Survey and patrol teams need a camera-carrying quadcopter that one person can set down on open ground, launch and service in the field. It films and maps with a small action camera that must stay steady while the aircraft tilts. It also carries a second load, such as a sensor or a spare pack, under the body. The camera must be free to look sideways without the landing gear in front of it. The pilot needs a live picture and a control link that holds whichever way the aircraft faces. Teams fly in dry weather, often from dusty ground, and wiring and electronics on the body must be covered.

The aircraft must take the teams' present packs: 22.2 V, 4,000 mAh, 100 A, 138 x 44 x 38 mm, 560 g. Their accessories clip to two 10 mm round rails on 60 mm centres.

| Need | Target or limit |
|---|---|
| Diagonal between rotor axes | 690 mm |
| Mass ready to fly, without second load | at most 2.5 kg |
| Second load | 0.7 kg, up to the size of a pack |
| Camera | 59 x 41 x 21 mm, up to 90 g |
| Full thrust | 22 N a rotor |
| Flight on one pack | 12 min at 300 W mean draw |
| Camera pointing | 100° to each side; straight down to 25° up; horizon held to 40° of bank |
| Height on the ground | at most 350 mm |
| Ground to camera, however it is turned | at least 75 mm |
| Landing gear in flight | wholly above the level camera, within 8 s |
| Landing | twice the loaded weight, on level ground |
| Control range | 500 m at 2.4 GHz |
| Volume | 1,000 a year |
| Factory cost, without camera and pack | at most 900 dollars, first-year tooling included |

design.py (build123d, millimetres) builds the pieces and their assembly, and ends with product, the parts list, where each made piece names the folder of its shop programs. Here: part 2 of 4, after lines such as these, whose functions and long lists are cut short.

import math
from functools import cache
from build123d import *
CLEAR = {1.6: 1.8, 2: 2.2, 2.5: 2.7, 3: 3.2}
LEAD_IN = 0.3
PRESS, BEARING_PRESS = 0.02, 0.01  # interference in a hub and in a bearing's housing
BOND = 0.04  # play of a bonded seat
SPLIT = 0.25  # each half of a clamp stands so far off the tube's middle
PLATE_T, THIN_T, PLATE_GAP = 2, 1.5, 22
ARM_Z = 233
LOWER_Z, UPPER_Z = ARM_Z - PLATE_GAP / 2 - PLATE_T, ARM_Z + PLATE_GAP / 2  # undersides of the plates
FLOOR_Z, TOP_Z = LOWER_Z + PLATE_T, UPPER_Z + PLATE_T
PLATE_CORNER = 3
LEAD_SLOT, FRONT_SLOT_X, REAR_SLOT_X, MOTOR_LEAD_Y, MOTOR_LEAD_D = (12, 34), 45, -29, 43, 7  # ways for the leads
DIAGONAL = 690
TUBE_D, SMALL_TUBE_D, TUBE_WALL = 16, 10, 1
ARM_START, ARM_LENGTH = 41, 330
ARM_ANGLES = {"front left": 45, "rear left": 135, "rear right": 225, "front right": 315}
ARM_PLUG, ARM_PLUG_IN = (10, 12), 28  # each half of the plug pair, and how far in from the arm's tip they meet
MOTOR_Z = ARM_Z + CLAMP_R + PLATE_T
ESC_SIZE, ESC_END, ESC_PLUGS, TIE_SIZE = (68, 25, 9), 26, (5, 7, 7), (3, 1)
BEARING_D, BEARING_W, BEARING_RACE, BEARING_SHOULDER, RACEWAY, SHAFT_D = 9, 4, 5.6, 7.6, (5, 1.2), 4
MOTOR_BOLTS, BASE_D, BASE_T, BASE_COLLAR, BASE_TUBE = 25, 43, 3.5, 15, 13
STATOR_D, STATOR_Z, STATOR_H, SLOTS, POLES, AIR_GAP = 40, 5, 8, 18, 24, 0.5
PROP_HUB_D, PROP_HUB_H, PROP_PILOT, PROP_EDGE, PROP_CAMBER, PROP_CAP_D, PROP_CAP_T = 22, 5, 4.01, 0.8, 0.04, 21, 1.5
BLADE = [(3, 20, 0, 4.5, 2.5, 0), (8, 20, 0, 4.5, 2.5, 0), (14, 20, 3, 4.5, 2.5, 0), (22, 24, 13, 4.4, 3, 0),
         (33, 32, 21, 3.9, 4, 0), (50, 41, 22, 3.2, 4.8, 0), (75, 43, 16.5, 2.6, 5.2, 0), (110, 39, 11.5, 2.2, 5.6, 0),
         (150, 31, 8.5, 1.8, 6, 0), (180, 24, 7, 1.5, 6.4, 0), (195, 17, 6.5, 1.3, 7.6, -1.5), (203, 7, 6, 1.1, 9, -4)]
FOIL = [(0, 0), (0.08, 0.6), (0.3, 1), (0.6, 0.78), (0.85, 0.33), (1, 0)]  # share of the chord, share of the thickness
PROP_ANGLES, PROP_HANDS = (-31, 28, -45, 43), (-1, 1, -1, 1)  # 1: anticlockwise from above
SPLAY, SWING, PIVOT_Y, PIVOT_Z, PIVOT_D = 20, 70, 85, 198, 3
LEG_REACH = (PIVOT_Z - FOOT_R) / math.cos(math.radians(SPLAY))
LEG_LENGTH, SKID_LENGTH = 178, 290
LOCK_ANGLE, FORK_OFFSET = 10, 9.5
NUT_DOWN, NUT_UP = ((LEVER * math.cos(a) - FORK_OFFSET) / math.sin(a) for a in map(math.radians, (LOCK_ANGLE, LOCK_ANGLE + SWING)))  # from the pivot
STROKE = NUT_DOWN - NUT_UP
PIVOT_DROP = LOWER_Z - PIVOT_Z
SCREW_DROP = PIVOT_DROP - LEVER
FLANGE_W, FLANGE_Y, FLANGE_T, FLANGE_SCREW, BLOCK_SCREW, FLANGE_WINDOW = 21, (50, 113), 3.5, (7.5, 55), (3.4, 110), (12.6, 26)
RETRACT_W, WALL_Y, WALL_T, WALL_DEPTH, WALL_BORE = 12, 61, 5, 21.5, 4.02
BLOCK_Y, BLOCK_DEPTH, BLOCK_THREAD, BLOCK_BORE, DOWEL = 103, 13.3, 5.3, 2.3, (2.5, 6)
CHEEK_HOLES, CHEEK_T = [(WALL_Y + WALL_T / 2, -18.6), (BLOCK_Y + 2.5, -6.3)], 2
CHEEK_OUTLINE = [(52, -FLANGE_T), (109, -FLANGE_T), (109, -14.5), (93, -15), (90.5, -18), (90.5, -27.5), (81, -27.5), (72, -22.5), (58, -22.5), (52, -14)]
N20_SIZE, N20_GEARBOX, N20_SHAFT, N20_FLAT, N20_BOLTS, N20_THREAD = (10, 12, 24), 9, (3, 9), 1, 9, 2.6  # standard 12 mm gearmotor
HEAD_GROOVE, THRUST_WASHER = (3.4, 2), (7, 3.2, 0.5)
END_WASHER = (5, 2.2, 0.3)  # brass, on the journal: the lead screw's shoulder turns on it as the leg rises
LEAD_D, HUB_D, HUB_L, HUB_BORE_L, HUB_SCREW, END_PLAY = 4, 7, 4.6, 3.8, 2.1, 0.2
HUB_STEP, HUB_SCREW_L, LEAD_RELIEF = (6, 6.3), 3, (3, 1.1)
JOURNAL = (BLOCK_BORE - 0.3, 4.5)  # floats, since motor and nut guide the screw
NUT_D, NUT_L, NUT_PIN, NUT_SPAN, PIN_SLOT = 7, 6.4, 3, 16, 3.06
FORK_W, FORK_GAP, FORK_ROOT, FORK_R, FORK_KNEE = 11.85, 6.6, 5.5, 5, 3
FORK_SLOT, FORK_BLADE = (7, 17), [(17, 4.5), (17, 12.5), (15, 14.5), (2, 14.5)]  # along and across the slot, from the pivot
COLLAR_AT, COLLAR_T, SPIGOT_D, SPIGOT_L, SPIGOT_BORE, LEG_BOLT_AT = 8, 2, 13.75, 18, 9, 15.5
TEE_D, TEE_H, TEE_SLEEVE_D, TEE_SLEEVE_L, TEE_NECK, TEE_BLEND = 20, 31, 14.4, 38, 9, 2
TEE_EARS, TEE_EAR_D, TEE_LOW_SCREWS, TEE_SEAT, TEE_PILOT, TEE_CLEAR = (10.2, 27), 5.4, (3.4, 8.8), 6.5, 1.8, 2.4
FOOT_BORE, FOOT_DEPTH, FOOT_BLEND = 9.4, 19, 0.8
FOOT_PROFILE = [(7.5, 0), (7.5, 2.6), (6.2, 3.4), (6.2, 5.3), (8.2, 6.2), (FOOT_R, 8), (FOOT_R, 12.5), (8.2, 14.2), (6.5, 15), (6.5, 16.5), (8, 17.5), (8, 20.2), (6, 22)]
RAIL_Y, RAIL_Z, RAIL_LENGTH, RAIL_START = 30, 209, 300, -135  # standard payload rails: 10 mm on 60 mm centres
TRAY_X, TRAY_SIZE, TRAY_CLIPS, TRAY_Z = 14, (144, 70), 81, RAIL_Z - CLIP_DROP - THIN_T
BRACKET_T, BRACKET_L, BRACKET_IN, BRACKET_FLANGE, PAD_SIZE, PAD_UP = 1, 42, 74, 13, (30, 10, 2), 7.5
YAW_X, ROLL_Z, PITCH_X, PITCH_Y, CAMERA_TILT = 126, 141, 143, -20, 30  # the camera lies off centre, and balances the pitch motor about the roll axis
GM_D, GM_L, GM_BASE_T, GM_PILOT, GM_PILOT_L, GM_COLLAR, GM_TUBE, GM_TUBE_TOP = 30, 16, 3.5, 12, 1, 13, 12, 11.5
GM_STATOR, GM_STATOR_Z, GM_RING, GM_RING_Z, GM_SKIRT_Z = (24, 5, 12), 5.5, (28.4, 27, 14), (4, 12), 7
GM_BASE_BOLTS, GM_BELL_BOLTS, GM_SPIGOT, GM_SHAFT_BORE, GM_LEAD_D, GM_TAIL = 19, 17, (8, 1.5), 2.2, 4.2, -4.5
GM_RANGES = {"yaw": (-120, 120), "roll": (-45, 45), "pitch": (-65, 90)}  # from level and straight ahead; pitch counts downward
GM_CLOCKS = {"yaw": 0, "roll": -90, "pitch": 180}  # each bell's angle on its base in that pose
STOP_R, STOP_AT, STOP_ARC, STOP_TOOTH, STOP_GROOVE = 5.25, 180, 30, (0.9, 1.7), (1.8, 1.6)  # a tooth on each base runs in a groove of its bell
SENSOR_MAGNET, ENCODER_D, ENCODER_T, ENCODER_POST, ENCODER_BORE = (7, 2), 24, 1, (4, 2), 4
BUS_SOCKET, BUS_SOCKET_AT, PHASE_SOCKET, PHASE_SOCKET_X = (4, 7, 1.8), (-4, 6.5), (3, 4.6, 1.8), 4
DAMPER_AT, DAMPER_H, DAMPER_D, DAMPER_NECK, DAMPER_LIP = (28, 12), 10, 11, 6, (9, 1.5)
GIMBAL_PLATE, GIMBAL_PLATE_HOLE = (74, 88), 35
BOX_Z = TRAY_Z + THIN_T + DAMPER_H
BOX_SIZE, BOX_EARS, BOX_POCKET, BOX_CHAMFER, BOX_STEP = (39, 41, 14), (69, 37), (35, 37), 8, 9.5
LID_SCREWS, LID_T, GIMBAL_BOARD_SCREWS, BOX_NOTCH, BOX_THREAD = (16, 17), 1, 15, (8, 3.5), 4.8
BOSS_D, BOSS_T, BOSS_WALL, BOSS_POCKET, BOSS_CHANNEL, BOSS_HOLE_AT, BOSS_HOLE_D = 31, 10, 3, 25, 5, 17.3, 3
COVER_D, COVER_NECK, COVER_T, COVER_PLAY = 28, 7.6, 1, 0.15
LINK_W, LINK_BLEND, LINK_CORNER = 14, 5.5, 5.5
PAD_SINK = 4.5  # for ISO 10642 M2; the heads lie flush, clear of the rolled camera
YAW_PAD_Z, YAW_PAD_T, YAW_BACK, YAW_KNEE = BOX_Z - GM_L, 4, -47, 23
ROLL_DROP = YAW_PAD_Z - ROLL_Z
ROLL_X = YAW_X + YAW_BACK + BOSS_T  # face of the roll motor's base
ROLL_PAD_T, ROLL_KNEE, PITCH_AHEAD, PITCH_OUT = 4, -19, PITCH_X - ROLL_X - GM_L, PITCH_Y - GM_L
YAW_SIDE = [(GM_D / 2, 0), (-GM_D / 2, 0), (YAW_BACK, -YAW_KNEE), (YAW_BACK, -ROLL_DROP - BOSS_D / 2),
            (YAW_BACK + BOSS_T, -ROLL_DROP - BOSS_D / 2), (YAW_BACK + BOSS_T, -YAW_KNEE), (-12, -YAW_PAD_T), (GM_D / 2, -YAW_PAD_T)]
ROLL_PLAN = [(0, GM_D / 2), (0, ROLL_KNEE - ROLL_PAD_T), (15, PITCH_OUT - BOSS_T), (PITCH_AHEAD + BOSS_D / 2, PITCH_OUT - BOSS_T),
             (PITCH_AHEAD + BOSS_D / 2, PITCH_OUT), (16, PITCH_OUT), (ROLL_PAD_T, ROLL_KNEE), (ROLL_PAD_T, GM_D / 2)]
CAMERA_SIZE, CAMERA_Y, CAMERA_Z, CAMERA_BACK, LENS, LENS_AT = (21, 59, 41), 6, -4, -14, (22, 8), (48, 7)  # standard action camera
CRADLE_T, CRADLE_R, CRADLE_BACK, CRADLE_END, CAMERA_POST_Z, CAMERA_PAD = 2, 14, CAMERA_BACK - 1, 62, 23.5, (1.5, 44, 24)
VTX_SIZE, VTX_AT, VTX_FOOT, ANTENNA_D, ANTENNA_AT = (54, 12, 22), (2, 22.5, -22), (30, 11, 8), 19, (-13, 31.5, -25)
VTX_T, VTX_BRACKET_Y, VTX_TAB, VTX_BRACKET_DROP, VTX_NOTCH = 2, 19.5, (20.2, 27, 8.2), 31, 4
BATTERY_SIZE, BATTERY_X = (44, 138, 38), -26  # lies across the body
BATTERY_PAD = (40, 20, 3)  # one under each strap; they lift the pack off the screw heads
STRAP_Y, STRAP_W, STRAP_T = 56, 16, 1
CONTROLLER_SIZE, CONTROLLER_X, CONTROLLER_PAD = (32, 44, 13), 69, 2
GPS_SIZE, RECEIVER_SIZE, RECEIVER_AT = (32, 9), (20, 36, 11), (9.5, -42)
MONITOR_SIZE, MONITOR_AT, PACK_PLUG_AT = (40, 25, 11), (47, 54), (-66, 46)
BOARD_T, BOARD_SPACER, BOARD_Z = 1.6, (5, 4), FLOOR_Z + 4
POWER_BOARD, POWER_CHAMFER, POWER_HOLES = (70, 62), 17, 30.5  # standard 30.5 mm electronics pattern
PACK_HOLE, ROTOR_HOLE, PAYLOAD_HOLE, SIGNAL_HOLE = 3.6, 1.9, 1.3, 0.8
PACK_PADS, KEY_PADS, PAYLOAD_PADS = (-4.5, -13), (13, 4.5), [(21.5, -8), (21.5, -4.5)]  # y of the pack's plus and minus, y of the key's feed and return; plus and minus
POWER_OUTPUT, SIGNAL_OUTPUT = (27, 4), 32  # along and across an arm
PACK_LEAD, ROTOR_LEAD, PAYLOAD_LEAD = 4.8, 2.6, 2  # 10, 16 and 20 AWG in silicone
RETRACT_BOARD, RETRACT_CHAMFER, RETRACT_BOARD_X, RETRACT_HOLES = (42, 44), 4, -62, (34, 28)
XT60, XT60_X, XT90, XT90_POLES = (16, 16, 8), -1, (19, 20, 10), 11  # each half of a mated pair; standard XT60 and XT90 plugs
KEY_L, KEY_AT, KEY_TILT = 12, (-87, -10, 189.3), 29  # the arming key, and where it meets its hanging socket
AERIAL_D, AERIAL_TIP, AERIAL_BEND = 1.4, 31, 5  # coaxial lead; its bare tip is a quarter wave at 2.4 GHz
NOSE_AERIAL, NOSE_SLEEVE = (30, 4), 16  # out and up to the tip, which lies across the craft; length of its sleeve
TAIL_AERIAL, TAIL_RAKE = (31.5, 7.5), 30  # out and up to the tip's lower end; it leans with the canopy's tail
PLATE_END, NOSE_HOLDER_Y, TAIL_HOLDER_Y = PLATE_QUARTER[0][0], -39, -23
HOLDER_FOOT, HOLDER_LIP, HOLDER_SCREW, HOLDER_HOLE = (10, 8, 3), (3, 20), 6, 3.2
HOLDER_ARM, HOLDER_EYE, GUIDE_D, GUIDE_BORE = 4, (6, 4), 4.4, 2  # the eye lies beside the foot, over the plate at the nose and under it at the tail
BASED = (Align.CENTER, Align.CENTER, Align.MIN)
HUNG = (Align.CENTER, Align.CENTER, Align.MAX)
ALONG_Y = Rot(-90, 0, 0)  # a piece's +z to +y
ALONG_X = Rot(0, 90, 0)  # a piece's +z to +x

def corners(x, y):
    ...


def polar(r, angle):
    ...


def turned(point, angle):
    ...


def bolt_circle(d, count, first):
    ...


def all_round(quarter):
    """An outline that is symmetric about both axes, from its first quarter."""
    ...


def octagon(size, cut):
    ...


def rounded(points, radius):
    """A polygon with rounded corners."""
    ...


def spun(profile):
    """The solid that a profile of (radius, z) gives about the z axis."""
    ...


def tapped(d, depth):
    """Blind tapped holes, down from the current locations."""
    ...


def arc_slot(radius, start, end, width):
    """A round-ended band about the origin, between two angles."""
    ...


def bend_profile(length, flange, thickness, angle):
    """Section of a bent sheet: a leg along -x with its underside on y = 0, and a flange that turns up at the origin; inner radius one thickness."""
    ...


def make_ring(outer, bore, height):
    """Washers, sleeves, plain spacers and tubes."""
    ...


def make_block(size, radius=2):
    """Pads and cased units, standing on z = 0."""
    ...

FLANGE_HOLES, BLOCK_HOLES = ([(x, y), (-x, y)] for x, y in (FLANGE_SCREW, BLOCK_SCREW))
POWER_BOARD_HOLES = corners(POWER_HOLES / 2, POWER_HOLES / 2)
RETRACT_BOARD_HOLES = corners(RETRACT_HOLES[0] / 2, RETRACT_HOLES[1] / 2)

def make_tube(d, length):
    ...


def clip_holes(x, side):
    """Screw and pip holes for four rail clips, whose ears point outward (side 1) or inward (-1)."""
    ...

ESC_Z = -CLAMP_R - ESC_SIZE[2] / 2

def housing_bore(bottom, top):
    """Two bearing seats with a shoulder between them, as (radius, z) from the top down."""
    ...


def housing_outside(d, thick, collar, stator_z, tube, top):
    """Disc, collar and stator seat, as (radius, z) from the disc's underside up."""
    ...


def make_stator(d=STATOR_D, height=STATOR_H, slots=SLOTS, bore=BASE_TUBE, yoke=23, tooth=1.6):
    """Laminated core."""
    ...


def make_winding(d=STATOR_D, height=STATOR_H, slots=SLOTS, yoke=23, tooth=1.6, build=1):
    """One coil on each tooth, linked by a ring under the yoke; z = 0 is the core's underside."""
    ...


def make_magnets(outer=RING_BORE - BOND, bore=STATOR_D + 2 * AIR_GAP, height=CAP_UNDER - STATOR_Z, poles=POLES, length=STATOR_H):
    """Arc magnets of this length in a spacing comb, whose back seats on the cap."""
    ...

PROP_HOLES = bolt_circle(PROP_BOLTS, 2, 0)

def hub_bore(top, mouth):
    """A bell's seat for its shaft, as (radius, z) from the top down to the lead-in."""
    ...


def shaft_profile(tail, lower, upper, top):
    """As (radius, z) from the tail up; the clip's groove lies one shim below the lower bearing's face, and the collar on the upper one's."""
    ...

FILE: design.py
def blade_line(row, hand, face):
    """From leading to trailing edge: the back (face 1), the camber line (0) or the belly (-1) of a blade."""
    r, chord, twist, thick, rise, sweep = row
    across, up = polar(chord, twist)
    camber = PROP_CAMBER * chord * min(twist / 6, 1)
    points = [Vector(r, hand * (sweep + (0.5 - t) * across),
                     rise + (0.5 - t) * up + 4 * camber * t * (1 - t) + face * (PROP_EDGE + (thick - PROP_EDGE) * full) / 2) for t, full in FOIL]
    return Edge.make_spline(points, parameters=[t ** 0.8 for t, _ in FOIL])


def blade_section(row, hand):
    back, belly = blade_line(row, hand, 1), blade_line(row, hand, -1)
    return Wire([back, Edge.make_line(back @ 1, belly @ 1), belly, Edge.make_line(belly @ 0, back @ 0)])


def make_propeller(hand):
    with BuildPart() as prop:
        with Locations((0, 0, PROP_HUB_H / 2)):
            Cylinder(PROP_HUB_D / 2, PROP_HUB_H)
        with PolarLocations(0, 2):
            add(Solid.make_loft([blade_section(row, hand) for row in BLADE]))
        Hole(PROP_PILOT / 2)
        with Locations(*PROP_HOLES):
            Hole(CLEAR[3] / 2)
    return prop.part


def make_anticlockwise_propeller():
    return make_propeller(1)


def make_clockwise_propeller():
    return make_propeller(-1)


def make_propeller_cap():
    with BuildPart() as cap:
        Cylinder(PROP_CAP_D / 2, PROP_CAP_T, align=BASED)
        Hole((SHAFT_D + 0.3) / 2)
        with Locations(*PROP_HOLES):
            Hole(CLEAR[3] / 2)
    return cap.part


# ---------------------------------------------------------------- retracting legs

N20_HOLES = [(0, -SCREW_DROP + side * N20_BOLTS / 2) for side in (1, -1)]
DOWEL_AT = (0, BLOCK_SCREW[1])


def flange_window():
    """Room for the fork's blades."""
    return Pos(0, PIVOT_Y) * RectangleRounded(*FLANGE_WINDOW, PLATE_CORNER, mode=Mode.PRIVATE)


def make_retract_frame():
    """Flange and motor wall; z = 0 lies against the lower plate."""
    with BuildPart() as frame:
        with BuildSketch():
            with Locations((0, sum(FLANGE_Y) / 2)):
                RectangleRounded(FLANGE_W, FLANGE_Y[1] - FLANGE_Y[0], 2)
            with Locations(*FLANGE_HOLES):
                Circle(2.5 / 2, mode=Mode.SUBTRACT)
            with Locations(*BLOCK_HOLES):
                Circle(CLEAR[2.5] / 2, mode=Mode.SUBTRACT)
            with Locations(DOWEL_AT):
                Circle((DOWEL[0] - PRESS) / 2, mode=Mode.SUBTRACT)
            add(flange_window(), mode=Mode.SUBTRACT)
        extrude(amount=-FLANGE_T)
        with Locations((0, WALL_Y + WALL_T / 2, 0)):
            Box(RETRACT_W, WALL_T, WALL_DEPTH, align=HUNG)
        with Locations(Pos(0, WALL_Y, -SCREW_DROP) * ALONG_Y):
            Hole(WALL_BORE / 2, 2 * WALL_T)
        with Locations(*[Pos(x, WALL_Y + WALL_T, z) * ALONG_Y for x, z in N20_HOLES]):
            Hole(CLEAR[1.6] / 2, 2 * WALL_T)
            Box(RETRACT_W, *HEAD_GROOVE, align=HUNG, mode=Mode.SUBTRACT)  # the screw heads lie under the thrust washer's face
        with Locations(Pos(0, *CHEEK_HOLES[0]) * ALONG_X):
            Hole(2.5 / 2, RETRACT_W)
    return frame.part


def make_end_block():
    """Takes the lead screw's outward thrust. A dowel and the cheeks place it, and the two outer mounting screws draw it against the flange."""
    with BuildPart() as block:
        with Locations((0, BLOCK_Y, -FLANGE_T)):
            Box(RETRACT_W, FLANGE_Y[1] - BLOCK_Y, BLOCK_DEPTH - FLANGE_T, align=(Align.CENTER, Align.MIN, Align.MAX))
        with Locations(Pos(0, BLOCK_Y, -SCREW_DROP) * ALONG_Y):
            Hole(BLOCK_BORE / 2, RETRACT_W)
        with Locations(DOWEL_AT):
            Hole((DOWEL[0] + 0.02) / 2, 2 * BLOCK_DEPTH)
        with Locations(*[(x, y, -FLANGE_T) for x, y in BLOCK_HOLES]):
            tapped(2.5, BLOCK_THREAD)
        with Locations(Pos(0, *CHEEK_HOLES[1]) * ALONG_X):
            Hole(2.5 / 2, RETRACT_W)
    return block.part


def cheek_slot(stock=0):
    """Its sides bear the nut's pins, and its ends stop the stroke."""
    with BuildSketch() as slot:
        with Locations((PIVOT_Y + (NUT_DOWN + NUT_UP) / 2, -SCREW_DROP)):
            SlotCenterToCenter(STROKE, PIN_SLOT - 2 * stock)
    return slot.sketch


def make_retract_cheek():
    """Lies flat; x is outward and y is up. The top edge seats on the flange."""
    with BuildPart() as cheek:
        with BuildSketch():
            add(rounded(CHEEK_OUTLINE, 1))
            add(cheek_slot(), mode=Mode.SUBTRACT)
            with Locations((PIVOT_Y, -PIVOT_DROP)):
                Circle((PIVOT_D + 0.03) / 2, mode=Mode.SUBTRACT)
            with Locations(*CHEEK_HOLES):
                Circle(CLEAR[2.5] / 2, mode=Mode.SUBTRACT)
        extrude(amount=CHEEK_T)
    return cheek.part


def make_gearmotor():
    """Shaft along +z from the front face."""
    thin, wide, long = N20_SIZE
    with BuildPart() as motor:
        Box(thin, wide, N20_GEARBOX, align=HUNG)
        with BuildSketch(Plane.XY.offset(-N20_GEARBOX)):
            Circle(wide / 2)
            Rectangle(thin, 2 * wide, mode=Mode.INTERSECT)
        extrude(amount=N20_GEARBOX - long)
        Cylinder(2, 0.7, align=BASED)
        Hole(N20_SHAFT[0] / 2 + 0.02, 4)
        with GridLocations(0, N20_BOLTS, 1, 2):
            Hole(1.6 / 2, N20_THREAD)
    return motor.part


def make_gearmotor_shaft():
    d, length = N20_SHAFT
    with BuildPart() as shaft:
        with Locations((0, 0, -4)):
            Cylinder(d / 2, length + 4, align=BASED)
        with Locations((0, N20_FLAT, 2)):
            Box(d, d, length, align=(Align.CENTER, Align.MIN, Align.MIN), mode=Mode.SUBTRACT)
    return shaft.part


HUB_Y = WALL_Y + WALL_T + THRUST_WASHER[2]
LEAD_START, LEAD_END = HUB_STEP[1] + LEAD_RELIEF[1], BLOCK_Y - END_WASHER[2] - END_PLAY - HUB_Y
LEAD_HUB = [(HUB_D / 2 - LEAD_IN, 0), (HUB_D / 2, LEAD_IN), (HUB_D / 2, HUB_L), (HUB_STEP[0] / 2, HUB_L), (HUB_STEP[0] / 2, HUB_STEP[1])]
LEAD_NECK = [(LEAD_RELIEF[0] / 2, HUB_STEP[1]), (LEAD_RELIEF[0] / 2, LEAD_START), (LEAD_D / 2, LEAD_START)]
LEAD_TIP = [(LEAD_D / 2, LEAD_END - LEAD_IN), (LEAD_D / 2 - LEAD_IN, LEAD_END), (JOURNAL[0] / 2, LEAD_END),
            (JOURNAL[0] / 2, LEAD_END + JOURNAL[1] - LEAD_IN), (JOURNAL[0] / 2 - LEAD_IN, LEAD_END + JOURNAL[1])]


def make_lead_screw():
    with BuildPart() as screw:
        add(spun([(0, 0), *LEAD_HUB, *LEAD_NECK, *LEAD_TIP, (0, LEAD_END + JOURNAL[1])]))
        Hole((N20_SHAFT[0] + 0.03) / 2, HUB_BORE_L)
        with Locations(Pos(0, 0, HUB_SCREW) * ALONG_Y):
            Cylinder(2 / 2, HUB_D, align=BASED, mode=Mode.SUBTRACT)
    return screw.part


NUT_HALF = [(NUT_D / 2, NUT_L / 2 - LEAD_IN), (NUT_D / 2 - LEAD_IN, NUT_L / 2), (NUT_PIN / 2, NUT_L / 2), (NUT_PIN / 2, NUT_SPAN / 2 - LEAD_IN), (NUT_PIN / 2 - LEAD_IN, NUT_SPAN / 2)]


def make_drive_nut():
    """A barrel nut with a cross pin at each end."""
    with BuildPart() as nut:
        add(spun([(0, -NUT_SPAN / 2), *[(r, -z) for r, z in reversed(NUT_HALF)], *NUT_HALF, (0, NUT_SPAN / 2)]))
        with Locations(ALONG_Y):
            Hole(LEAD_D / 2)
    return nut.part


FORK_ANGLE = LOCK_ANGLE - SPLAY  # of the slot, from +y


def fork_sketch():
    """Side of the fork, in y and z."""
    end, mouth = FORK_SLOT
    with BuildSketch() as fork:
        Polygon((-FORK_R, -COLLAR_AT), (FORK_R, -COLLAR_AT), (FORK_R, -FORK_KNEE), *[turned(p, FORK_ANGLE) for p in FORK_BLADE], (-FORK_R, FORK_KNEE), align=None)
        fillet([v for v in fork.vertices() if v.Y > 1 - COLLAR_AT], 1.5)
        with Locations(turned((mouth, FORK_OFFSET), FORK_ANGLE)):
            SlotCenterToCenter(2 * (mouth - end), PIN_SLOT, rotation=FORK_ANGLE, mode=Mode.SUBTRACT)
        chamfer(fork.vertices().sort_by_distance(turned((mouth, FORK_OFFSET), FORK_ANGLE))[:2], LEAD_IN)
    return Plane.YZ * fork.sketch


def make_leg_trunnion():
    """The origin is the pivot; the leg runs down -z."""
    with BuildPart() as trunnion:
        extrude(fork_sketch(), amount=FORK_W / 2, both=True)
        with Locations((0, 0, -FORK_ROOT)):
            Box(FORK_GAP, 4 * FORK_SLOT[1], 2 * FORK_SLOT[1], align=BASED, mode=Mode.SUBTRACT)
        with Locations((0, 0, -COLLAR_AT)):
            Cylinder(TUBE_D / 2, COLLAR_T, align=HUNG)
            Cylinder(SPIGOT_D / 2, COLLAR_T + SPIGOT_L, align=HUNG)
        chamfer(trunnion.edges().sort_by(Axis.Z)[0], LEAD_IN)
        with Locations((0, 0, -COLLAR_AT - COLLAR_T)):
            Cylinder(SPIGOT_BORE / 2, SPIGOT_L, align=HUNG, mode=Mode.SUBTRACT)
        with Locations(ALONG_X):
            Hole((PIVOT_D - 0.02) / 2)
        with Locations(Pos(0, 0, -LEG_BOLT_AT) * ALONG_X):
            Hole(CLEAR[3] / 2)
    return trunnion.part


LEG_HOLE_Z = LEG_LENGTH - (LEG_BOLT_AT - COLLAR_AT - COLLAR_T)


def make_leg_tube():
    with BuildPart() as leg:
        add(make_tube(TUBE_D, LEG_LENGTH))
        with Locations(Pos(0, 0, LEG_HOLE_Z) * ALONG_X):
            Hole(CLEAR[3] / 2)
    return leg.part


TEE_STOP = LEG_REACH - COLLAR_AT - COLLAR_T - LEG_LENGTH  # the leg's end, over the skid's middle
TEE_SCREWS = [TEE_EARS, TEE_LOW_SCREWS]


def make_tee_half():
    """Two like halves shut on leg (along y) and skid (along x); each has two clearance holes and two pilots."""
    with BuildPart() as tee:
        with Locations(ALONG_Y):
            add(spun([(0, 0), (TEE_SLEEVE_D / 2 - 0.5, 0), (TEE_D / 2, TEE_NECK), (TEE_D / 2, TEE_H + 1), (0, TEE_H + 1)]))
        with Locations(ALONG_X):
            Cylinder(TEE_SLEEVE_D / 2, TEE_SLEEVE_L + 2)
        fillet(tee.edges().filter_by(GeomType.BSPLINE), TEE_BLEND)
        with BuildSketch(Plane.XY.offset(SPLIT)):
            with Locations((0, TEE_H)):
                Rectangle(TEE_SLEEVE_L, 2 * TEE_H, align=(Align.CENTER, Align.MAX))
        extrude(amount=TEE_D, taper=1, mode=Mode.INTERSECT)
        with BuildSketch(Plane.XY.offset(SPLIT)):
            with Locations((0, TEE_EARS[1])):
                SlotCenterToCenter(2 * TEE_EARS[0], TEE_EAR_D)
        extrude(amount=TEE_SEAT - SPLIT, taper=1)
        with Locations(ALONG_X):
            Hole(SMALL_TUBE_D / 2)
        with Locations(Pos(0, TEE_STOP, 0) * ALONG_Y):
            Cylinder(TUBE_D / 2, TEE_H, align=BASED, mode=Mode.SUBTRACT)
        for side, d in ((1, TEE_CLEAR), (-1, TEE_PILOT)):
            with Locations(*[(side * x, y) for x, y in TEE_SCREWS]):
                Hole(d / 2)
            with Locations((side * TEE_LOW_SCREWS[0], TEE_LOW_SCREWS[1], TEE_SEAT)):
                Cone(2.4, 2.5, TEE_D / 4, align=BASED, mode=Mode.SUBTRACT)
    return tee.part


def make_foot():
    with BuildPart() as foot:
        add(spun([(0, 0), *FOOT_PROFILE, (0, FOOT_PROFILE[-1][1])]))
        fillet(foot.edges().filter_by(GeomType.CIRCLE), FOOT_BLEND)
        Cylinder(FOOT_BORE / 2, FOOT_DEPTH, align=BASED, mode=Mode.SUBTRACT)
    return foot.part


# ---------------------------------------------------------------- gimbal

GM_BASE_HOLES, GM_BELL_HOLES = bolt_circle(GM_BASE_BOLTS, 3, 60), bolt_circle(GM_BELL_BOLTS, 3, 0)
GM_LEAD_AT = (GM_BASE_BOLTS / 2, 0)
GM_OUTSIDE = [(GM_PILOT / 2 - LEAD_IN, -GM_PILOT_L), (GM_PILOT / 2, LEAD_IN - GM_PILOT_L), (GM_PILOT / 2, 0),
              *housing_outside(GM_D, GM_BASE_T, GM_COLLAR, GM_STATOR_Z, GM_TUBE, GM_TUBE_TOP)]
GM_BELL_OUTSIDE = [(GM_D / 2, GM_SKIRT_Z), (GM_D / 2, GM_L - 0.6), (GM_D / 2 - 0.6, GM_L), (GM_SPIGOT[0] / 2, GM_L),
                   (GM_SPIGOT[0] / 2, GM_L + GM_SPIGOT[1] - LEAD_IN), (GM_SPIGOT[0] / 2 - LEAD_IN, GM_L + GM_SPIGOT[1])]
GM_SHAFT = shaft_profile(GM_TAIL, -GM_PILOT_L, GM_TUBE_TOP, GM_L)
ENCODER_BACK = -BOSS_WALL - ENCODER_POST[1] - ENCODER_T


def make_gimbal_plate():
    (length, width), ear = GIMBAL_PLATE, 17
    with BuildPart() as plate:
        with BuildSketch():
            add(rounded(all_round([(length / 2, width / 2), (length / 2 - ear, width / 2), (12, 27)]), 4))
            Circle(GIMBAL_PLATE_HOLE / 2, mode=Mode.SUBTRACT)
            with Locations(*corners(*DAMPER_AT)):
                Circle(DAMPER_NECK / 2, mode=Mode.SUBTRACT)
            add(clip_holes(DAMPER_AT[0], 1), mode=Mode.SUBTRACT)
        extrude(amount=THIN_T)
    return plate.part


def make_damper():
    """Hollow rubber ball with a neck and a lip at each end."""
    ball, neck, lip = DAMPER_H / 2, DAMPER_H / 2 + THIN_T, DAMPER_H / 2 + THIN_T + DAMPER_LIP[1]
    with BuildPart() as damper:
        Sphere(DAMPER_D / 2 + 0.5)
        Box(2 * DAMPER_D, 2 * DAMPER_D, DAMPER_H, mode=Mode.INTERSECT)
        Cylinder(DAMPER_NECK / 2, 2 * neck)
        with Locations(Pos(0, 0, neck), Pos(0, 0, -neck) * Rot(180, 0, 0)):
            Cone(DAMPER_LIP[0] / 2, DAMPER_LIP[0] / 2 - 1, lip - neck, align=BASED)
        Sphere(ball - 0.8, mode=Mode.SUBTRACT)
        Hole(1.5)
    return damper.part


def motor_seat(wall):
    """Holes through a wall, down from the current location, for a gimbal motor's pilot, screws and lead."""
    Cylinder((GM_PILOT + 0.1) / 2, wall, align=HUNG, mode=Mode.SUBTRACT)
    with Locations(*GM_BASE_HOLES):
        Cylinder(CLEAR[2] / 2, wall, align=HUNG, mode=Mode.SUBTRACT)
    with Locations(GM_LEAD_AT):
        Cylinder(GM_LEAD_D / 2, wall, align=HUNG, mode=Mode.SUBTRACT)


def bell_seat(wall):
    """Holes through a pad, up from the current location, for a bell's spigot and screws."""
    Cylinder((GM_SPIGOT[0] + 0.1) / 2, wall, align=BASED, mode=Mode.SUBTRACT)
    with Locations(*GM_BELL_HOLES):
        Cylinder(CLEAR[2] / 2, wall, align=BASED, mode=Mode.SUBTRACT)


def sunk_bell_seat(wall):
    """The same, with the screws sunk in the pad's far face."""
    bell_seat(2 * wall)
    with Locations(*[(x, y, wall) for x, y in GM_BELL_HOLES]):
        CounterSinkHole(CLEAR[2] / 2, PAD_SINK / 2, wall, 90)


GIMBAL_BOARD_HOLES = [(0, GIMBAL_BOARD_SCREWS), (0, -GIMBAL_BOARD_SCREWS)]


def make_gimbal_box():
    length, width, height = BOX_SIZE
    with BuildPart() as box:
        with BuildSketch():
            RectangleRounded(*BOX_EARS, 6)
            RectangleRounded(length, width, 3)
            with Locations(*corners(*DAMPER_AT)):
                Circle(DAMPER_NECK / 2, mode=Mode.SUBTRACT)
        extrude(amount=THIN_T)
        with BuildSketch():
            RectangleRounded(length, width, 3)
        extrude(amount=height)
        extrude(Plane.XY.offset(BOX_STEP) * rounded(octagon(BOX_POCKET, BOX_CHAMFER), 3.5), amount=height, mode=Mode.SUBTRACT)
        with Locations((0, 0, BOSS_WALL)):
            Cylinder(BOSS_POCKET / 2, height, align=BASED, mode=Mode.SUBTRACT)
            motor_seat(BOSS_WALL)
        with Locations((-length / 2, 0, height)):
            Box(10, *BOX_NOTCH, align=HUNG, mode=Mode.SUBTRACT)
        with Locations(*[(x, y, height) for x, y in corners(*LID_SCREWS)], *[(x, y, BOX_STEP) for x, y in GIMBAL_BOARD_HOLES]):
            tapped(2, BOX_THREAD)
    return box.part


def make_gimbal_lid():
    with BuildPart() as lid:
        with BuildSketch():
            RectangleRounded(*BOX_SIZE[:2], 3)
            with Locations(*corners(*LID_SCREWS)):
                Circle(CLEAR[2] / 2, mode=Mode.SUBTRACT)
        extrude(amount=LID_T)
    return lid.part


def make_gimbal_controller():
    with BuildPart() as board:
        extrude(rounded(octagon((BOX_POCKET[0] - 1, BOX_POCKET[1] - 1), BOX_CHAMFER), 3), amount=1)
        with Locations(*GIMBAL_BOARD_HOLES):
            Hole(CLEAR[2] / 2)
        with Locations((3, 0, 1)):
            Box(10, 10, 1.4, align=BASED)  # processor
        with Locations((-5, 9, 1), (-5, -9, 1), (12, 0, 1)):
            Box(5, 5, 1, align=BASED)  # regulator, bus driver and video buffer
        with Locations((-13, 0, 1)):
            Box(4, 10, 3, align=BASED)  # socket for supply and commands
    return board.part


def make_encoder_board():
    """Lies behind a motor on its three screws; z = 0 is the motor base's face. The sockets face the cover."""
    with BuildPart() as board:
        with BuildSketch(Plane.XY.offset(ENCODER_BACK)):
            Circle(ENCODER_D / 2)
            Circle(ENCODER_BORE / 2, mode=Mode.SUBTRACT)
            with Locations((ENCODER_D / 2, 0)):
                SlotOverall(11, GM_LEAD_D, mode=Mode.SUBTRACT)  # for the phase lead
        extrude(amount=ENCODER_T)
        with Locations((0, 0, ENCODER_BACK + ENCODER_T)):
            with Locations(*GM_BASE_HOLES):
                Cylinder(ENCODER_POST[0] / 2, ENCODER_POST[1], align=BASED)
            with Locations((-5.5, 0)):
                Box(3, 3, 1, align=BASED)  # angle sensor, beside the shaft's magnet
            with Locations((-2, 7.5), (-2, -7.5)):
                Box(5, 5, 1.5, align=BASED)  # bridge and bus processor
        with Locations(*GM_BASE_HOLES):
            Hole(CLEAR[2] / 2, BOSS_T)
        with Locations(*[(BUS_SOCKET_AT[0], side * BUS_SOCKET_AT[1], ENCODER_BACK) for side in (1, -1)]):
            Box(*BUS_SOCKET, align=HUNG)
        with Locations((PHASE_SOCKET_X, 0, ENCODER_BACK)):
            Box(*PHASE_SOCKET, align=HUNG)
    return board.part


def stop_tooth():
    return arc_slot(STOP_R, STOP_AT - STOP_ARC / 2, STOP_AT + STOP_ARC / 2, STOP_TOOTH[0])


def stop_groove(axis):
    """The tooth meets its ends at the ends of this axis's range."""
    (low, high), middle = GM_RANGES[axis], STOP_AT - GM_CLOCKS[axis]
    spare = STOP_ARC / 2 - math.degrees((STOP_GROOVE[0] - STOP_TOOTH[0]) / 2 / STOP_R)
    return arc_slot(STOP_R, middle - high - spare, middle - low + spare, STOP_GROOVE[0])


def make_gimbal_motor_base():
    with BuildPart() as base:
        add(spun(GM_OUTSIDE + housing_bore(-GM_PILOT_L, GM_TUBE_TOP)))
        extrude(Plane.XY.offset(GM_TUBE_TOP) * stop_tooth(), amount=STOP_TOOTH[1], dir=(0, 0, 1))
        with Locations(*GM_BASE_HOLES):
            Hole(2 / 2)
        with Locations(GM_LEAD_AT):
            Hole(GM_LEAD_D / 2)
    return base.part


def make_gimbal_stator():
    d, height, slots = GM_STATOR
    with BuildPart() as stator:
        add(make_stator(d, height, slots, GM_TUBE, 14.4, 1.4))
        add(make_winding(d, height, slots, 14.4, 1.4, 0.8))
    return stator.part


def make_gimbal_rotor():
    """Bright steel ring with its magnets; z = 0 is the motor base's face."""
    outer, bore, poles = GM_RING
    with BuildPart() as rotor:
        with Locations((0, 0, GM_RING_Z[0])):
            add(make_ring(outer - BOND, bore, GM_RING_Z[1] - GM_RING_Z[0]))
        with Locations((0, 0, GM_STATOR_Z - 1)):
            add(make_magnets(bore + 0.2, GM_STATOR[0] + 2 * AIR_GAP, GM_STATOR[1] + 2, poles, GM_STATOR[1] + 1))
    return rotor.part


def make_gimbal_bell(axis):
    floor = GM_RING_Z[1]
    with BuildPart() as bell:
        add(spun([(GM_RING[0] / 2, floor), (GM_RING[0] / 2, GM_SKIRT_Z), *GM_BELL_OUTSIDE, *hub_bore(GM_L + GM_SPIGOT[1], floor)]))
        extrude(Plane.XY.offset(floor) * stop_groove(axis), amount=STOP_GROOVE[1], dir=(0, 0, 1), mode=Mode.SUBTRACT)
        with Locations(*GM_BELL_HOLES):
            Hole(2 / 2)
    return bell.part


def make_yaw_bell():
    return make_gimbal_bell("yaw")


def make_roll_bell():
    return make_gimbal_bell("roll")


def make_pitch_bell():
    return make_gimbal_bell("pitch")


def make_gimbal_shaft():
    """Hollow, for the bus; its tail carries the angle sensor's magnet."""
    return spun([(GM_SHAFT_BORE / 2, GM_TAIL), *GM_SHAFT, (GM_SHAFT_BORE / 2, GM_L)])


def keyhole(d, neck, reach, blend, round_end=True):
    """A disc with a neck along +x."""
    with BuildSketch() as shape:
        Circle(d / 2)
        Rectangle(reach, neck, align=(Align.MIN, Align.CENTER))
        if round_end:
            with Locations((reach, 0)):
                Circle(neck / 2)
        fillet([v for v in shape.vertices() if abs(abs(v.Y) - neck / 2) < 0.01 and abs(math.hypot(v.X, v.Y) - d / 2) < 0.01], blend)
    return shape.sketch


def cover_sketch(play=0):
    return keyhole(COVER_D + 2 * play, COVER_NECK + 2 * play, BOSS_HOLE_AT, 2 - play)


def boss_pocket_sketch():
    return keyhole(BOSS_POCKET, BOSS_CHANNEL, BOSS_HOLE_AT, 2)


def link_sketch(d, reach):
    return keyhole(d, LINK_W, reach, LINK_BLEND, False)


def hollow_boss(seat):
    """Wiring pocket, cover recess and motor seat in a boss; seat is the plane of the motor base's face, with x along the link."""
    extrude(seat.offset(-BOSS_WALL) * boss_pocket_sketch(), amount=-BOSS_T, mode=Mode.SUBTRACT)
    extrude(seat.offset(COVER_T - BOSS_T) * cover_sketch(COVER_PLAY), amount=-BOSS_T, mode=Mode.SUBTRACT)
    with Locations(seat):
        motor_seat(BOSS_WALL)
        with Locations((BOSS_HOLE_AT, 0)):
            Cylinder(BOSS_HOLE_D / 2, BOSS_WALL, align=HUNG, mode=Mode.SUBTRACT)


def bent_link(points):
    """A link's outline with its two inside corners rounded."""
    with BuildSketch() as outline:
        add(rounded(points, 0))
        fillet([v for v in outline.vertices() if any(math.dist((v.X, v.Y), p) < 0.01 for p in points[5:7])], LINK_CORNER)
    return outline.sketch


YAW_PAD = Plane((0, 0, 0), x_dir=(-1, 0, 0), z_dir=(0, 0, -1))
ROLL_SEAT = Plane((YAW_BACK + BOSS_T, 0, -ROLL_DROP), x_dir=(0, 0, 1), z_dir=(1, 0, 0))
ROLL_PAD = Plane((0, 0, 0), x_dir=(0, -1, 0), z_dir=(1, 0, 0))
PITCH_SEAT = Plane((PITCH_AHEAD, PITCH_OUT, 0), x_dir=(-1, 0, 0), z_dir=(0, 1, 0))
YAW_REACH, ROLL_REACH = 26, 18  # how far each pad's outline runs along its link


def make_yaw_arm():
    """The origin is the middle of the pad under the yaw motor."""
    with BuildPart() as arm:
        extrude(YAW_PAD * link_sketch(GM_D, 60), amount=YAW_REACH)
        extrude(ROLL_SEAT * link_sketch(BOSS_D, ROLL_DROP - YAW_KNEE), amount=-BOSS_T)
        extrude(Plane.XZ * bent_link(YAW_SIDE), amount=BOSS_D, both=True, mode=Mode.INTERSECT)
        hollow_boss(ROLL_SEAT)
        with Locations(YAW_PAD * Rot(0, 0, 180)):
            sunk_bell_seat(YAW_PAD_T)
    return arm.part

def make_roll_arm():
    """The origin is the middle of the pad on the roll motor."""
    with BuildPart() as arm:
        extrude(ROLL_PAD * link_sketch(GM_D, 60), amount=ROLL_REACH + 2)
        extrude(PITCH_SEAT * link_sketch(BOSS_D, PITCH_AHEAD - ROLL_REACH), amount=-BOSS_T)
        extrude(bent_link(ROLL_PLAN), amount=BOSS_D, both=True, mode=Mode.INTERSECT)
        hollow_boss(PITCH_SEAT)
        with Locations(ROLL_PAD * Rot(0, 0, 180)):
            sunk_bell_seat(ROLL_PAD_T)
    return arm.part


def make_gimbal_cover():
    with BuildPart() as cover:
        extrude(cover_sketch(), amount=COVER_T)
    return cover.part


CAMERA_POSTS = [(LENS_AT[0], CAMERA_Z + side * CAMERA_POST_Z) for side in (1, -1)]
CRADLE_BEND_X, CRADLE_BEND_Y = CRADLE_BACK + CRADLE_T, 2 * CRADLE_T


def cradle_back_outline():
    """From the bend outward, in y and z."""
    lens, top = LENS_AT[0], CAMERA_POST_Z + 3.5
    neck, back = [(CRADLE_BEND_Y, CRADLE_R), (12, CRADLE_R)], [(18, 19), (lens - 10, 19), (lens - 3, top), (lens + 1, top), (lens + 3.5, CAMERA_POST_Z), (lens + 6, 17), (CRADLE_END, 12)]
    upper, lower = ([(y, side * z) for y, z in neck] + [(y, CAMERA_Z + side * z) for y, z in back] for side in (1, -1))
    return upper + lower[::-1]


def make_camera_cradle():
    """The origin is the pitch bell's face; the camera looks along +x and lies along +y."""
    with BuildPart() as cradle:
        with BuildSketch(Plane.XZ):
            Circle(CRADLE_R)
            split(bisect_by=Plane.YZ)
            Rectangle(-CRADLE_BEND_X, 2 * CRADLE_R, align=(Align.MAX, Align.CENTER))
        extrude(amount=-CRADLE_T)
        section = Plane((CRADLE_BEND_X, 0, 0), x_dir=(-1, 0, 0), z_dir=(0, 0, -1)) * bend_profile(1, 1, CRADLE_T, 90)
        extrude(section, amount=CRADLE_R, both=True)
        extrude(Plane.YZ.offset(CRADLE_BACK) * rounded(cradle_back_outline(), 0), amount=-CRADLE_T)
        with Locations(ALONG_Y):
            bell_seat(CRADLE_T)
        with Locations(*[Pos(CRADLE_BACK, y, z) * ALONG_X for y, z in CAMERA_POSTS]):
            Hole(CLEAR[2.5] / 2, CRADLE_T)
    return cradle.part


def make_camera_clamp():
    """Lies flat; y is up."""
    with BuildPart() as clamp:
        with BuildSketch():
            add(rounded(octagon((30, 2 * CAMERA_POST_Z + 7), 10), 3))
            with Locations((0, LENS_AT[1])):
                Circle(LENS[0] / 2 + 0.5, mode=Mode.SUBTRACT)
            with GridLocations(0, 2 * CAMERA_POST_Z, 1, 2):
                Circle(CLEAR[2.5] / 2, mode=Mode.SUBTRACT)
        extrude(amount=THIN_T)
    return clamp.part


def make_camera():
    """Looks along +x; z = 0 is its middle."""
    with BuildPart() as camera:
        with Locations((CAMERA_BACK, CAMERA_Y, 0)):
            Box(*CAMERA_SIZE, align=(Align.MIN, Align.MIN, Align.CENTER))
        fillet(camera.edges().filter_by(Axis.X), 4)
        with Locations(Pos(CAMERA_BACK + CAMERA_SIZE[0], *LENS_AT) * ALONG_X):
            Cylinder(LENS[0] / 2, LENS[1], align=BASED)
            with Locations((0, 0, LENS[1])):
                Hole(LENS[0] / 2 - 3, 1)
        with Locations(Pos(CAMERA_BACK + CAMERA_SIZE[0], CAMERA_Y + 12, -9) * ALONG_X):
            Cylinder(5, 0.8, align=BASED)  # mode button
    return camera.part


# ---------------------------------------------------------------- electrics

def make_power_board():
    with BuildPart() as board:
        with BuildSketch():
            add(rounded(octagon(POWER_BOARD, POWER_CHAMFER), 0))
            with Locations(*POWER_BOARD_HOLES):
                Circle(CLEAR[2.5] / 2, mode=Mode.SUBTRACT)
            with Locations(*[(REAR_SLOT_X, y) for y in PACK_PADS + KEY_PADS]):
                Circle(PACK_HOLE / 2, mode=Mode.SUBTRACT)
            with Locations(*PAYLOAD_PADS):
                Circle(PAYLOAD_HOLE / 2, mode=Mode.SUBTRACT)
            with PolarLocations(POWER_OUTPUT[0], 4, 45), GridLocations(0, 2 * POWER_OUTPUT[1], 1, 2):
                Circle(ROTOR_HOLE / 2, mode=Mode.SUBTRACT)
            with PolarLocations(SIGNAL_OUTPUT, 4, 45):
                Circle(SIGNAL_HOLE / 2, mode=Mode.SUBTRACT)
        extrude(amount=BOARD_T)
    return board.part


def make_retract_board():
    with BuildPart() as board:
        with BuildSketch():
            add(rounded(octagon(RETRACT_BOARD, RETRACT_CHAMFER), 0))
            with Locations(*RETRACT_BOARD_HOLES):
                Circle(CLEAR[2.5] / 2, mode=Mode.SUBTRACT)
        extrude(amount=BOARD_T)
    return board.part


def make_battery():
    with BuildPart() as pack:
        Box(*BATTERY_SIZE, align=BASED)
        fillet(pack.edges().filter_by(Axis.Y), 3)
    return pack.part


def make_strap():
    """Round the pack and under the upper plate; z = 0 is that plate's underside."""
    width, height = BATTERY_SIZE[0], PLATE_T + BATTERY_PAD[2] + BATTERY_SIZE[2]
    with BuildPart() as strap:
        for grow, mode in ((STRAP_T, Mode.ADD), (0, Mode.SUBTRACT)):
            with BuildSketch(Plane.XZ) as loop:
                with Locations((0, height / 2)):
                    Rectangle(width + 2 * grow, height + 2 * grow)
                fillet(loop.vertices().group_by(Axis.Y)[-1], 3 + grow)
                fillet(loop.vertices().group_by(Axis.Y)[0], 1 + grow)
            extrude(amount=STRAP_W / 2, both=True, mode=mode)
    return strap.part


def make_flight_controller():
    with BuildPart() as case:
        add(make_block(CONTROLLER_SIZE, 3))
        chamfer(case.edges().group_by(Axis.Z)[-1], 1)
        with Locations((-CONTROLLER_SIZE[0] / 2, 0, 6)):
            Box(2, 32, 7, mode=Mode.SUBTRACT)  # row of keyed sockets
    return case.part


def make_satellite_module():
    with BuildPart() as puck:
        Cylinder(GPS_SIZE[0] / 2, GPS_SIZE[1], align=BASED)
        fillet(puck.edges().sort_by(Axis.Z)[-1], 3)
    return puck.part


def holder_foot(side):
    """Lies on the upper plate; a lip against the plate's end keeps it from turning, and carries an eye for the lead.

    The origin is on the plate's top edge, and +x points away from the plate; side is 1 at the nose and -1 at the tail.
    """
    eye_y, eye_z = -side * HOLDER_EYE[0], side * HOLDER_EYE[1]
    with BuildPart() as foot:
        Box(*HOLDER_FOOT, align=(Align.MAX, Align.CENTER, Align.MIN))
        fillet(foot.edges().filter_by(Axis.Z).group_by(Axis.X)[0], PLATE_CORNER)
        with Locations((-HOLDER_SCREW, 0, HOLDER_FOOT[2])):
            Hole(HOLDER_HOLE / 2)
        with BuildSketch(Plane.YZ):
            with Locations((0, (HOLDER_FOOT[2] - PLATE_T) / 2)):
                Rectangle(HOLDER_LIP[1], HOLDER_FOOT[2] + PLATE_T)
            with Locations((eye_y, eye_z / 2)):
                Rectangle(GUIDE_D, HOLDER_EYE[1])
            with Locations((eye_y, eye_z)):
                Circle(GUIDE_D / 2)
                Circle(GUIDE_BORE / 2, mode=Mode.SUBTRACT)
        extrude(amount=HOLDER_LIP[0])
    return foot.part


def aerial_sleeve(place, length):
    """The tube that keeps an aerial's tip straight, along the z of this place."""
    with Locations(place):
        Cylinder(GUIDE_D / 2, length, align=BASED)
        Cylinder(GUIDE_BORE / 2, length, align=BASED, mode=Mode.SUBTRACT)


NOSE_TIP = Pos(NOSE_AERIAL[0], -NOSE_HOLDER_Y, NOSE_AERIAL[1]) * ALONG_Y  # the tip's middle
TAIL_TIP = Pos(TAIL_AERIAL[0], 0, TAIL_AERIAL[1]) * Rot(0, -TAIL_RAKE, 0)  # the tip's lower end


def make_nose_aerial_holder():
    """A flat arm from beside the deck's post to the craft's middle."""
    root, half, (out, middle, _) = HOLDER_LIP[0], HOLDER_FOOT[1] / 2, NOSE_TIP.position
    with BuildPart() as holder:
        add(holder_foot(1))
        extrude(rounded([(0, -half), (root, -half), (out, middle - half), (out, middle + half), (0, 2 * half)], 0), amount=HOLDER_ARM)
        aerial_sleeve(NOSE_TIP * Pos(0, 0, -NOSE_SLEEVE / 2), NOSE_SLEEVE)
    return holder.part


def make_tail_aerial_holder():
    """A strut that rises to the middle of a raked mast."""
    low, high = ((TAIL_TIP * Pos(0, 0, (AERIAL_TIP + side * HOLDER_ARM) / 2)).position for side in (-1, 1))
    with BuildPart() as holder:
        add(holder_foot(-1))
        strut = rounded([(0, 0), (HOLDER_LIP[0], -PLATE_T), (low.X, low.Z), (high.X, high.Z), (0, HOLDER_ARM)], 0)
        extrude(Plane.XZ * strut, amount=HOLDER_ARM / 2, both=True)
        aerial_sleeve(TAIL_TIP, AERIAL_TIP)
    return holder.part


def make_plug(size):
    """Keyed two-pole housing along x, lying flat."""
    with BuildPart() as plug:
        Box(*size)
        chamfer(plug.edges().filter_by(Axis.X).group_by(Axis.Y)[-1], 2.2)
    return plug.part


def make_main_socket():
    """Along +x from its face, with a tapered sheath over the leads."""
    with BuildPart() as socket:
        with Locations((XT90[0] / 2, 0)):
            add(make_plug(XT90))
        for y in (XT90[1] / 2, -XT90[1] / 2):
            extrude(rounded([(XT90[0] / 2, y), (XT90[0], y), (XT90[0], 0.8 * y)], 0), amount=XT90[2], both=True, mode=Mode.SUBTRACT)
    return socket.part


def make_main_plug():
    """The arming key, along -x from its face: a plug whose two pins are bridged."""
    with BuildPart() as key:
        with Locations((-KEY_L / 2, 0)):
            add(make_plug((KEY_L, *XT90[1:])))
            with GridLocations(3, 0, 3, 1), Locations((0, 0, XT90[2] / 2), (0, 0, -XT90[2] / 2)):
                Box(1, XT90_POLES, 0.8, mode=Mode.SUBTRACT)  # grip
    return key.part


# ---------------------------------------------------------------- places

FLIP, UPRIGHT = Rot(180, 0, 0), Plane.YZ.location
ARMS = [Rot(0, 0, a) * Pos(0, 0, ARM_Z) for a in ARM_ANGLES.values()]
MOUNTS = [arm * Pos(DIAGONAL / 2, 0, 0) for arm in ARMS]
MOTORS = [mount * Pos(0, 0, MOTOR_Z - ARM_Z) for mount in MOUNTS]
BELLS = [Pos(motor.position) * Rot(0, 0, a) for motor, a in zip(MOTORS, PROP_ANGLES)]
FRONT_MOUNTS, REAR_MOUNTS = MOUNTS[::3], MOUNTS[1:3]
SIDES = [Pos(0, 0, LOWER_Z) * Rot(0, 0, a) for a in (0, 180)]  # left, right
DRIVES = [side * Pos(0, WALL_Y, -SCREW_DROP) * ALONG_Y for side in SIDES]
LEADS = [drive * Pos(0, 0, HUB_Y - WALL_Y) * Rot(0, 0, -90) for drive in DRIVES]
NUTS = [side * Pos(0, PIVOT_Y + NUT_DOWN, -SCREW_DROP) for side in SIDES]
LEGS = [side * Pos(0, PIVOT_Y, -PIVOT_DROP) * Rot(SPLAY, 0, 0) for side in SIDES]
SKID_ENDS = [leg * Pos(0, 0, -LEG_REACH) * Rot(0, 0, a) for leg in LEGS for a in (0, 180)]
TEES = [end * Rot(90, 0, 0) for end in SKID_ENDS]
CLIPS = [Pos(centre + x, y, RAIL_Z) * Rot(0, 0, 90 - math.copysign(90, ear * y)) * UPRIGHT
         for centre, half, ear in ((TRAY_X, TRAY_CLIPS / 2, -1), (YAW_X, DAMPER_AT[0], 1)) for x, y in corners(half, RAIL_Y)]
BOX = Pos(YAW_X, 0, BOX_Z)
YAW_ARM, ROLL_ARM = Pos(YAW_X, 0, YAW_PAD_Z), Pos(ROLL_X + GM_L, 0, ROLL_Z)
CRADLE = Pos(PITCH_X, PITCH_Y, ROLL_Z) * Rot(0, CAMERA_TILT, 0)
CAMERA = CRADLE * Pos(0, 0, CAMERA_Z)
GM_BASES = [BOX * FLIP, YAW_ARM * ROLL_SEAT.location, ROLL_ARM * PITCH_SEAT.location]
GM_BELLS = [BOX * FLIP, ROLL_ARM * ROLL_PAD.location * Rot(0, 0, 180) * Pos(0, 0, -GM_L), CRADLE * ALONG_Y * Pos(0, 0, -GM_L)]
GM_BEARINGS = (-GM_PILOT_L, GM_TUBE_TOP - BEARING_W)
CAMERA_FACE = CAMERA_BACK + CAMERA_SIZE[0]
TRANSMITTER = MOUNTS[3] * Pos(*VTX_AT)
KEY = Pos(*KEY_AT) * Rot(0, -KEY_TILT, 0) * Rot(-90, 0, 0)
PLUG_Z = TRAY_Z + THIN_T + PAD_SIZE[2] + XT60[2] / 2
BOARD_TOP = BOARD_Z + BOARD_T
BATTERY_Z = TOP_Z + BATTERY_PAD[2]
PACK_PLUG = Pos(*PACK_PLUG_AT, TOP_Z + XT90[2] / 2) * Rot(0, 0, 90)
NOSE_HOLDER, TAIL_HOLDER = Pos(PLATE_END, NOSE_HOLDER_Y, TOP_Z), Pos(-PLATE_END, TAIL_HOLDER_Y, TOP_Z) * Rot(0, 0, 180)
ARM_TIP = ARM_START + ARM_LENGTH
ARM_PLUG_AT = (ARM_TIP - ARM_PLUG_IN, 0, (ARM_PLUG[0] - TUBE_D) / 2 + TUBE_WALL)  # on the floor of the tube


def at(place, *point):
    return [round(v, 3) for v in (place * Pos(*point)).position]


def way(place, *direction):
    return [round(v, 5) for v in ((place * Pos(*direction)).position - place.position).normalized()]


def lift(mount, y):
    """The transmitter's bracket lies under two screws of the front right mount."""
    return VTX_T if mount is MOUNTS[3] and y > 0 else 0


# ---------------------------------------------------------------- wiring

X, Y, Z, BACK, RIGHT, DOWN = (1, 0, 0), (0, 1, 0), (0, 0, 1), (-1, 0, 0), (0, -1, 0), (0, 0, -1)
WORLD = Location()


def run(body, place, *points):
    return [[body, at(place, *point), way(place, *heading)] for point, heading in points]


def cable(d, colour, *runs):
    return {"d": d, "finish": f"{colour} plastic", "through": [point for part in runs for point in part]}


def arm_cables(arm):
    """Supply pair and signal lead through the tube to the plug in its tip, on to the speed controller, and three phase leads to the motor."""
    tip, mid, board = ARM_TIP, DIAGONAL / 2, BOARD_TOP - ARM_Z
    (along, across), inner, outer = POWER_OUTPUT, ARM_PLUG_AT[0] - ARM_PLUG[1], ARM_PLUG_AT[0] + ARM_PLUG[1]
    supply = [lead for s, colour in ((-1, "red"), (1, "black")) for lead in (
        cable(ROTOR_LEAD, colour, run("frame", arm, ((along, s * across, board), Z), ((along + 9, s * 3, 3), X), ((ARM_START + 8, s * 1.5, 2), X), ((inner, s * 1.5, -0.5), X))),
        cable(ROTOR_LEAD, colour, run("frame", arm, ((outer, s * 2, -0.5), X), ((tip, s * 2, 2.5), X), ((tip + 9.5, s * 2.5, ESC_Z / 2 + 1.25), DOWN), ((tip, s * 3, ESC_Z), BACK))))]
    signal = [cable(1.2, "white", run("frame", arm, ((SIGNAL_OUTPUT, 0, board), Z), ((SIGNAL_OUTPUT + 4.5, 0, -1), X), ((ARM_START + 12, 0, -3), X), ((inner, 0, -4), X))),
              cable(1.2, "white", run("frame", arm, ((outer, 0, -4), X), ((tip, 0, -3), X), ((tip + 6, 0, ESC_Z / 2 - 1.5), DOWN), ((tip, 0, ESC_Z), BACK)))]
    exit_z, socket = MOTOR_Z - ARM_Z + BASE_T / 2, mid + ESC_END - ESC_SIZE[0] - ESC_PLUGS[1]
    phases = [cable(1.8, "black", run("frame", arm, ((mid - 16, 2 * k, exit_z + 1.5), (-1, 0, -0.3)), ((mid - 29, 2 * k, exit_z), BACK), ((mid - 52, 10 + 2 * k, 7.5), (-1, 0.3, -0.5)),
                                      ((mid - 72, 12 + 2 * k, -7), (0, -0.3, -1)), ((socket - 8, ESC_PLUGS[2] * k + 1, ESC_Z), (1, -0.2, 0)), ((socket, ESC_PLUGS[2] * k, ESC_Z), X))) for k in (-1, 0, 1)]
    return [*supply, *signal, *phases]


def supply_cables():
    """Pack to its plug and on to the power board, and from there out to the arming key and back, all aft and away from the compass; the balance lead."""
    end, middle, over = BATTERY_SIZE[1] / 2, BATTERY_Z + BATTERY_SIZE[2] / 2, UPPER_Z - 4.5
    monitor = (MONITOR_AT[0] - MONITOR_SIZE[0] / 2, MONITOR_AT[1], TOP_Z + MONITOR_SIZE[2] / 2)
    cables = [cable(3, "white", run("frame", WORLD, ((BATTERY_X + 14, end, middle - 6), Y), ((BATTERY_X + 25, end + 10, middle - 9), (1, 0, -0.2)),
                                    ((BATTERY_X + 39, end - 3, middle - 14), (0.3, -1, -0.2)), (monitor, X))),
              cable(3, "red", run("frame", KEY, ((0, -XT90_POLES / 2, 0), BACK), ((2.5 - KEY_L, 0, 0), Y), ((0, XT90_POLES / 2, 0), X)))]  # the bridge inside the key
    for s, colour, pad, key_pad in zip((-1, 1), ("red", "black"), PACK_PADS, KEY_PADS):
        pole = PACK_PLUG_AT[0] - s * XT90_POLES / 2
        cables += [
            cable(PACK_LEAD, colour, run("frame", WORLD, ((BATTERY_X - 3, end, middle - 3 + s * 3), Y), (((BATTERY_X - 3 + pole) / 2, end + 16 + s, middle - 9 + s * 3), (-1, 0, -0.3))),
                  run("frame", PACK_PLUG, ((XT90[0], s * XT90_POLES / 2, 0), BACK))),
            cable(PACK_LEAD, colour, run("frame", PACK_PLUG, ((-XT90[0], s * XT90_POLES / 2, 0), BACK)),
                  run("frame", WORLD, ((pole + 0.5, 14, TOP_Z + 4.5), (0.1, -1, -0.15)), ((pole + 6, pad + 5, UPPER_Z - 0.5), (0.7, -0.6, -0.4)),
                      ((REAR_SLOT_X - 13, pad, over), (1, 0, -0.1)), ((REAR_SLOT_X, pad, BOARD_TOP), DOWN))),
            cable(PACK_LEAD, "red", run("frame", KEY, ((XT90[0], s * 4, 0), X)),
                  run("frame", WORLD, ((REAR_SLOT_X - 17, key_pad - 6, 203 - s * 2), (1, 0.6, 0)), ((REAR_SLOT_X, key_pad, LOWER_Z - 2), Z), ((REAR_SLOT_X, key_pad, BOARD_Z), Z)))]
    return cables


NOTCH_Z = BOX_Z + BOX_SIZE[2] - BOX_NOTCH[1] / 2


def payload_cables():
    """The fused feed down to the plug on the tray, and from there to the gimbal."""
    cables = []
    for s, colour, pad in zip((-1, 1), ("red", "black"), PAYLOAD_PADS):
        cables += [
            cable(PAYLOAD_LEAD, colour, run("frame", WORLD, ((*pad, BOARD_TOP), Z), ((FRONT_SLOT_X - 12, pad[1] + 1, BOARD_TOP + 10), X), ((FRONT_SLOT_X + 1, s * 2 - 1, FLOOR_Z + 2), DOWN),
                                            ((FRONT_SLOT_X + 1, s * 2 - 1, PLUG_Z + 12), DOWN), ((FRONT_SLOT_X - 11, s * 3.5, PLUG_Z), BACK), ((XT60_X + XT60[0], s * 3.5, PLUG_Z), BACK))),
            cable(PAYLOAD_LEAD, colour, run("frame", WORLD, ((XT60_X - XT60[0], s * 3.5, PLUG_Z), BACK), ((XT60_X - XT60[0] - 6.5, s * 2.5, PLUG_Z + 6.5), Z),
                                            ((XT60_X - XT60[0], 2 + s * 1.2, PLUG_Z + 13), (1, 0.2, 0)), ((FRONT_SLOT_X, 7 + s * 1.2, PLUG_Z + 14), X),
                                            ((YAW_X - 32, 1.2 + s * 1.2, NOTCH_Z), X), ((YAW_X - 15, 1.2 + s * 1.2, NOTCH_Z), X)))]
    return cables
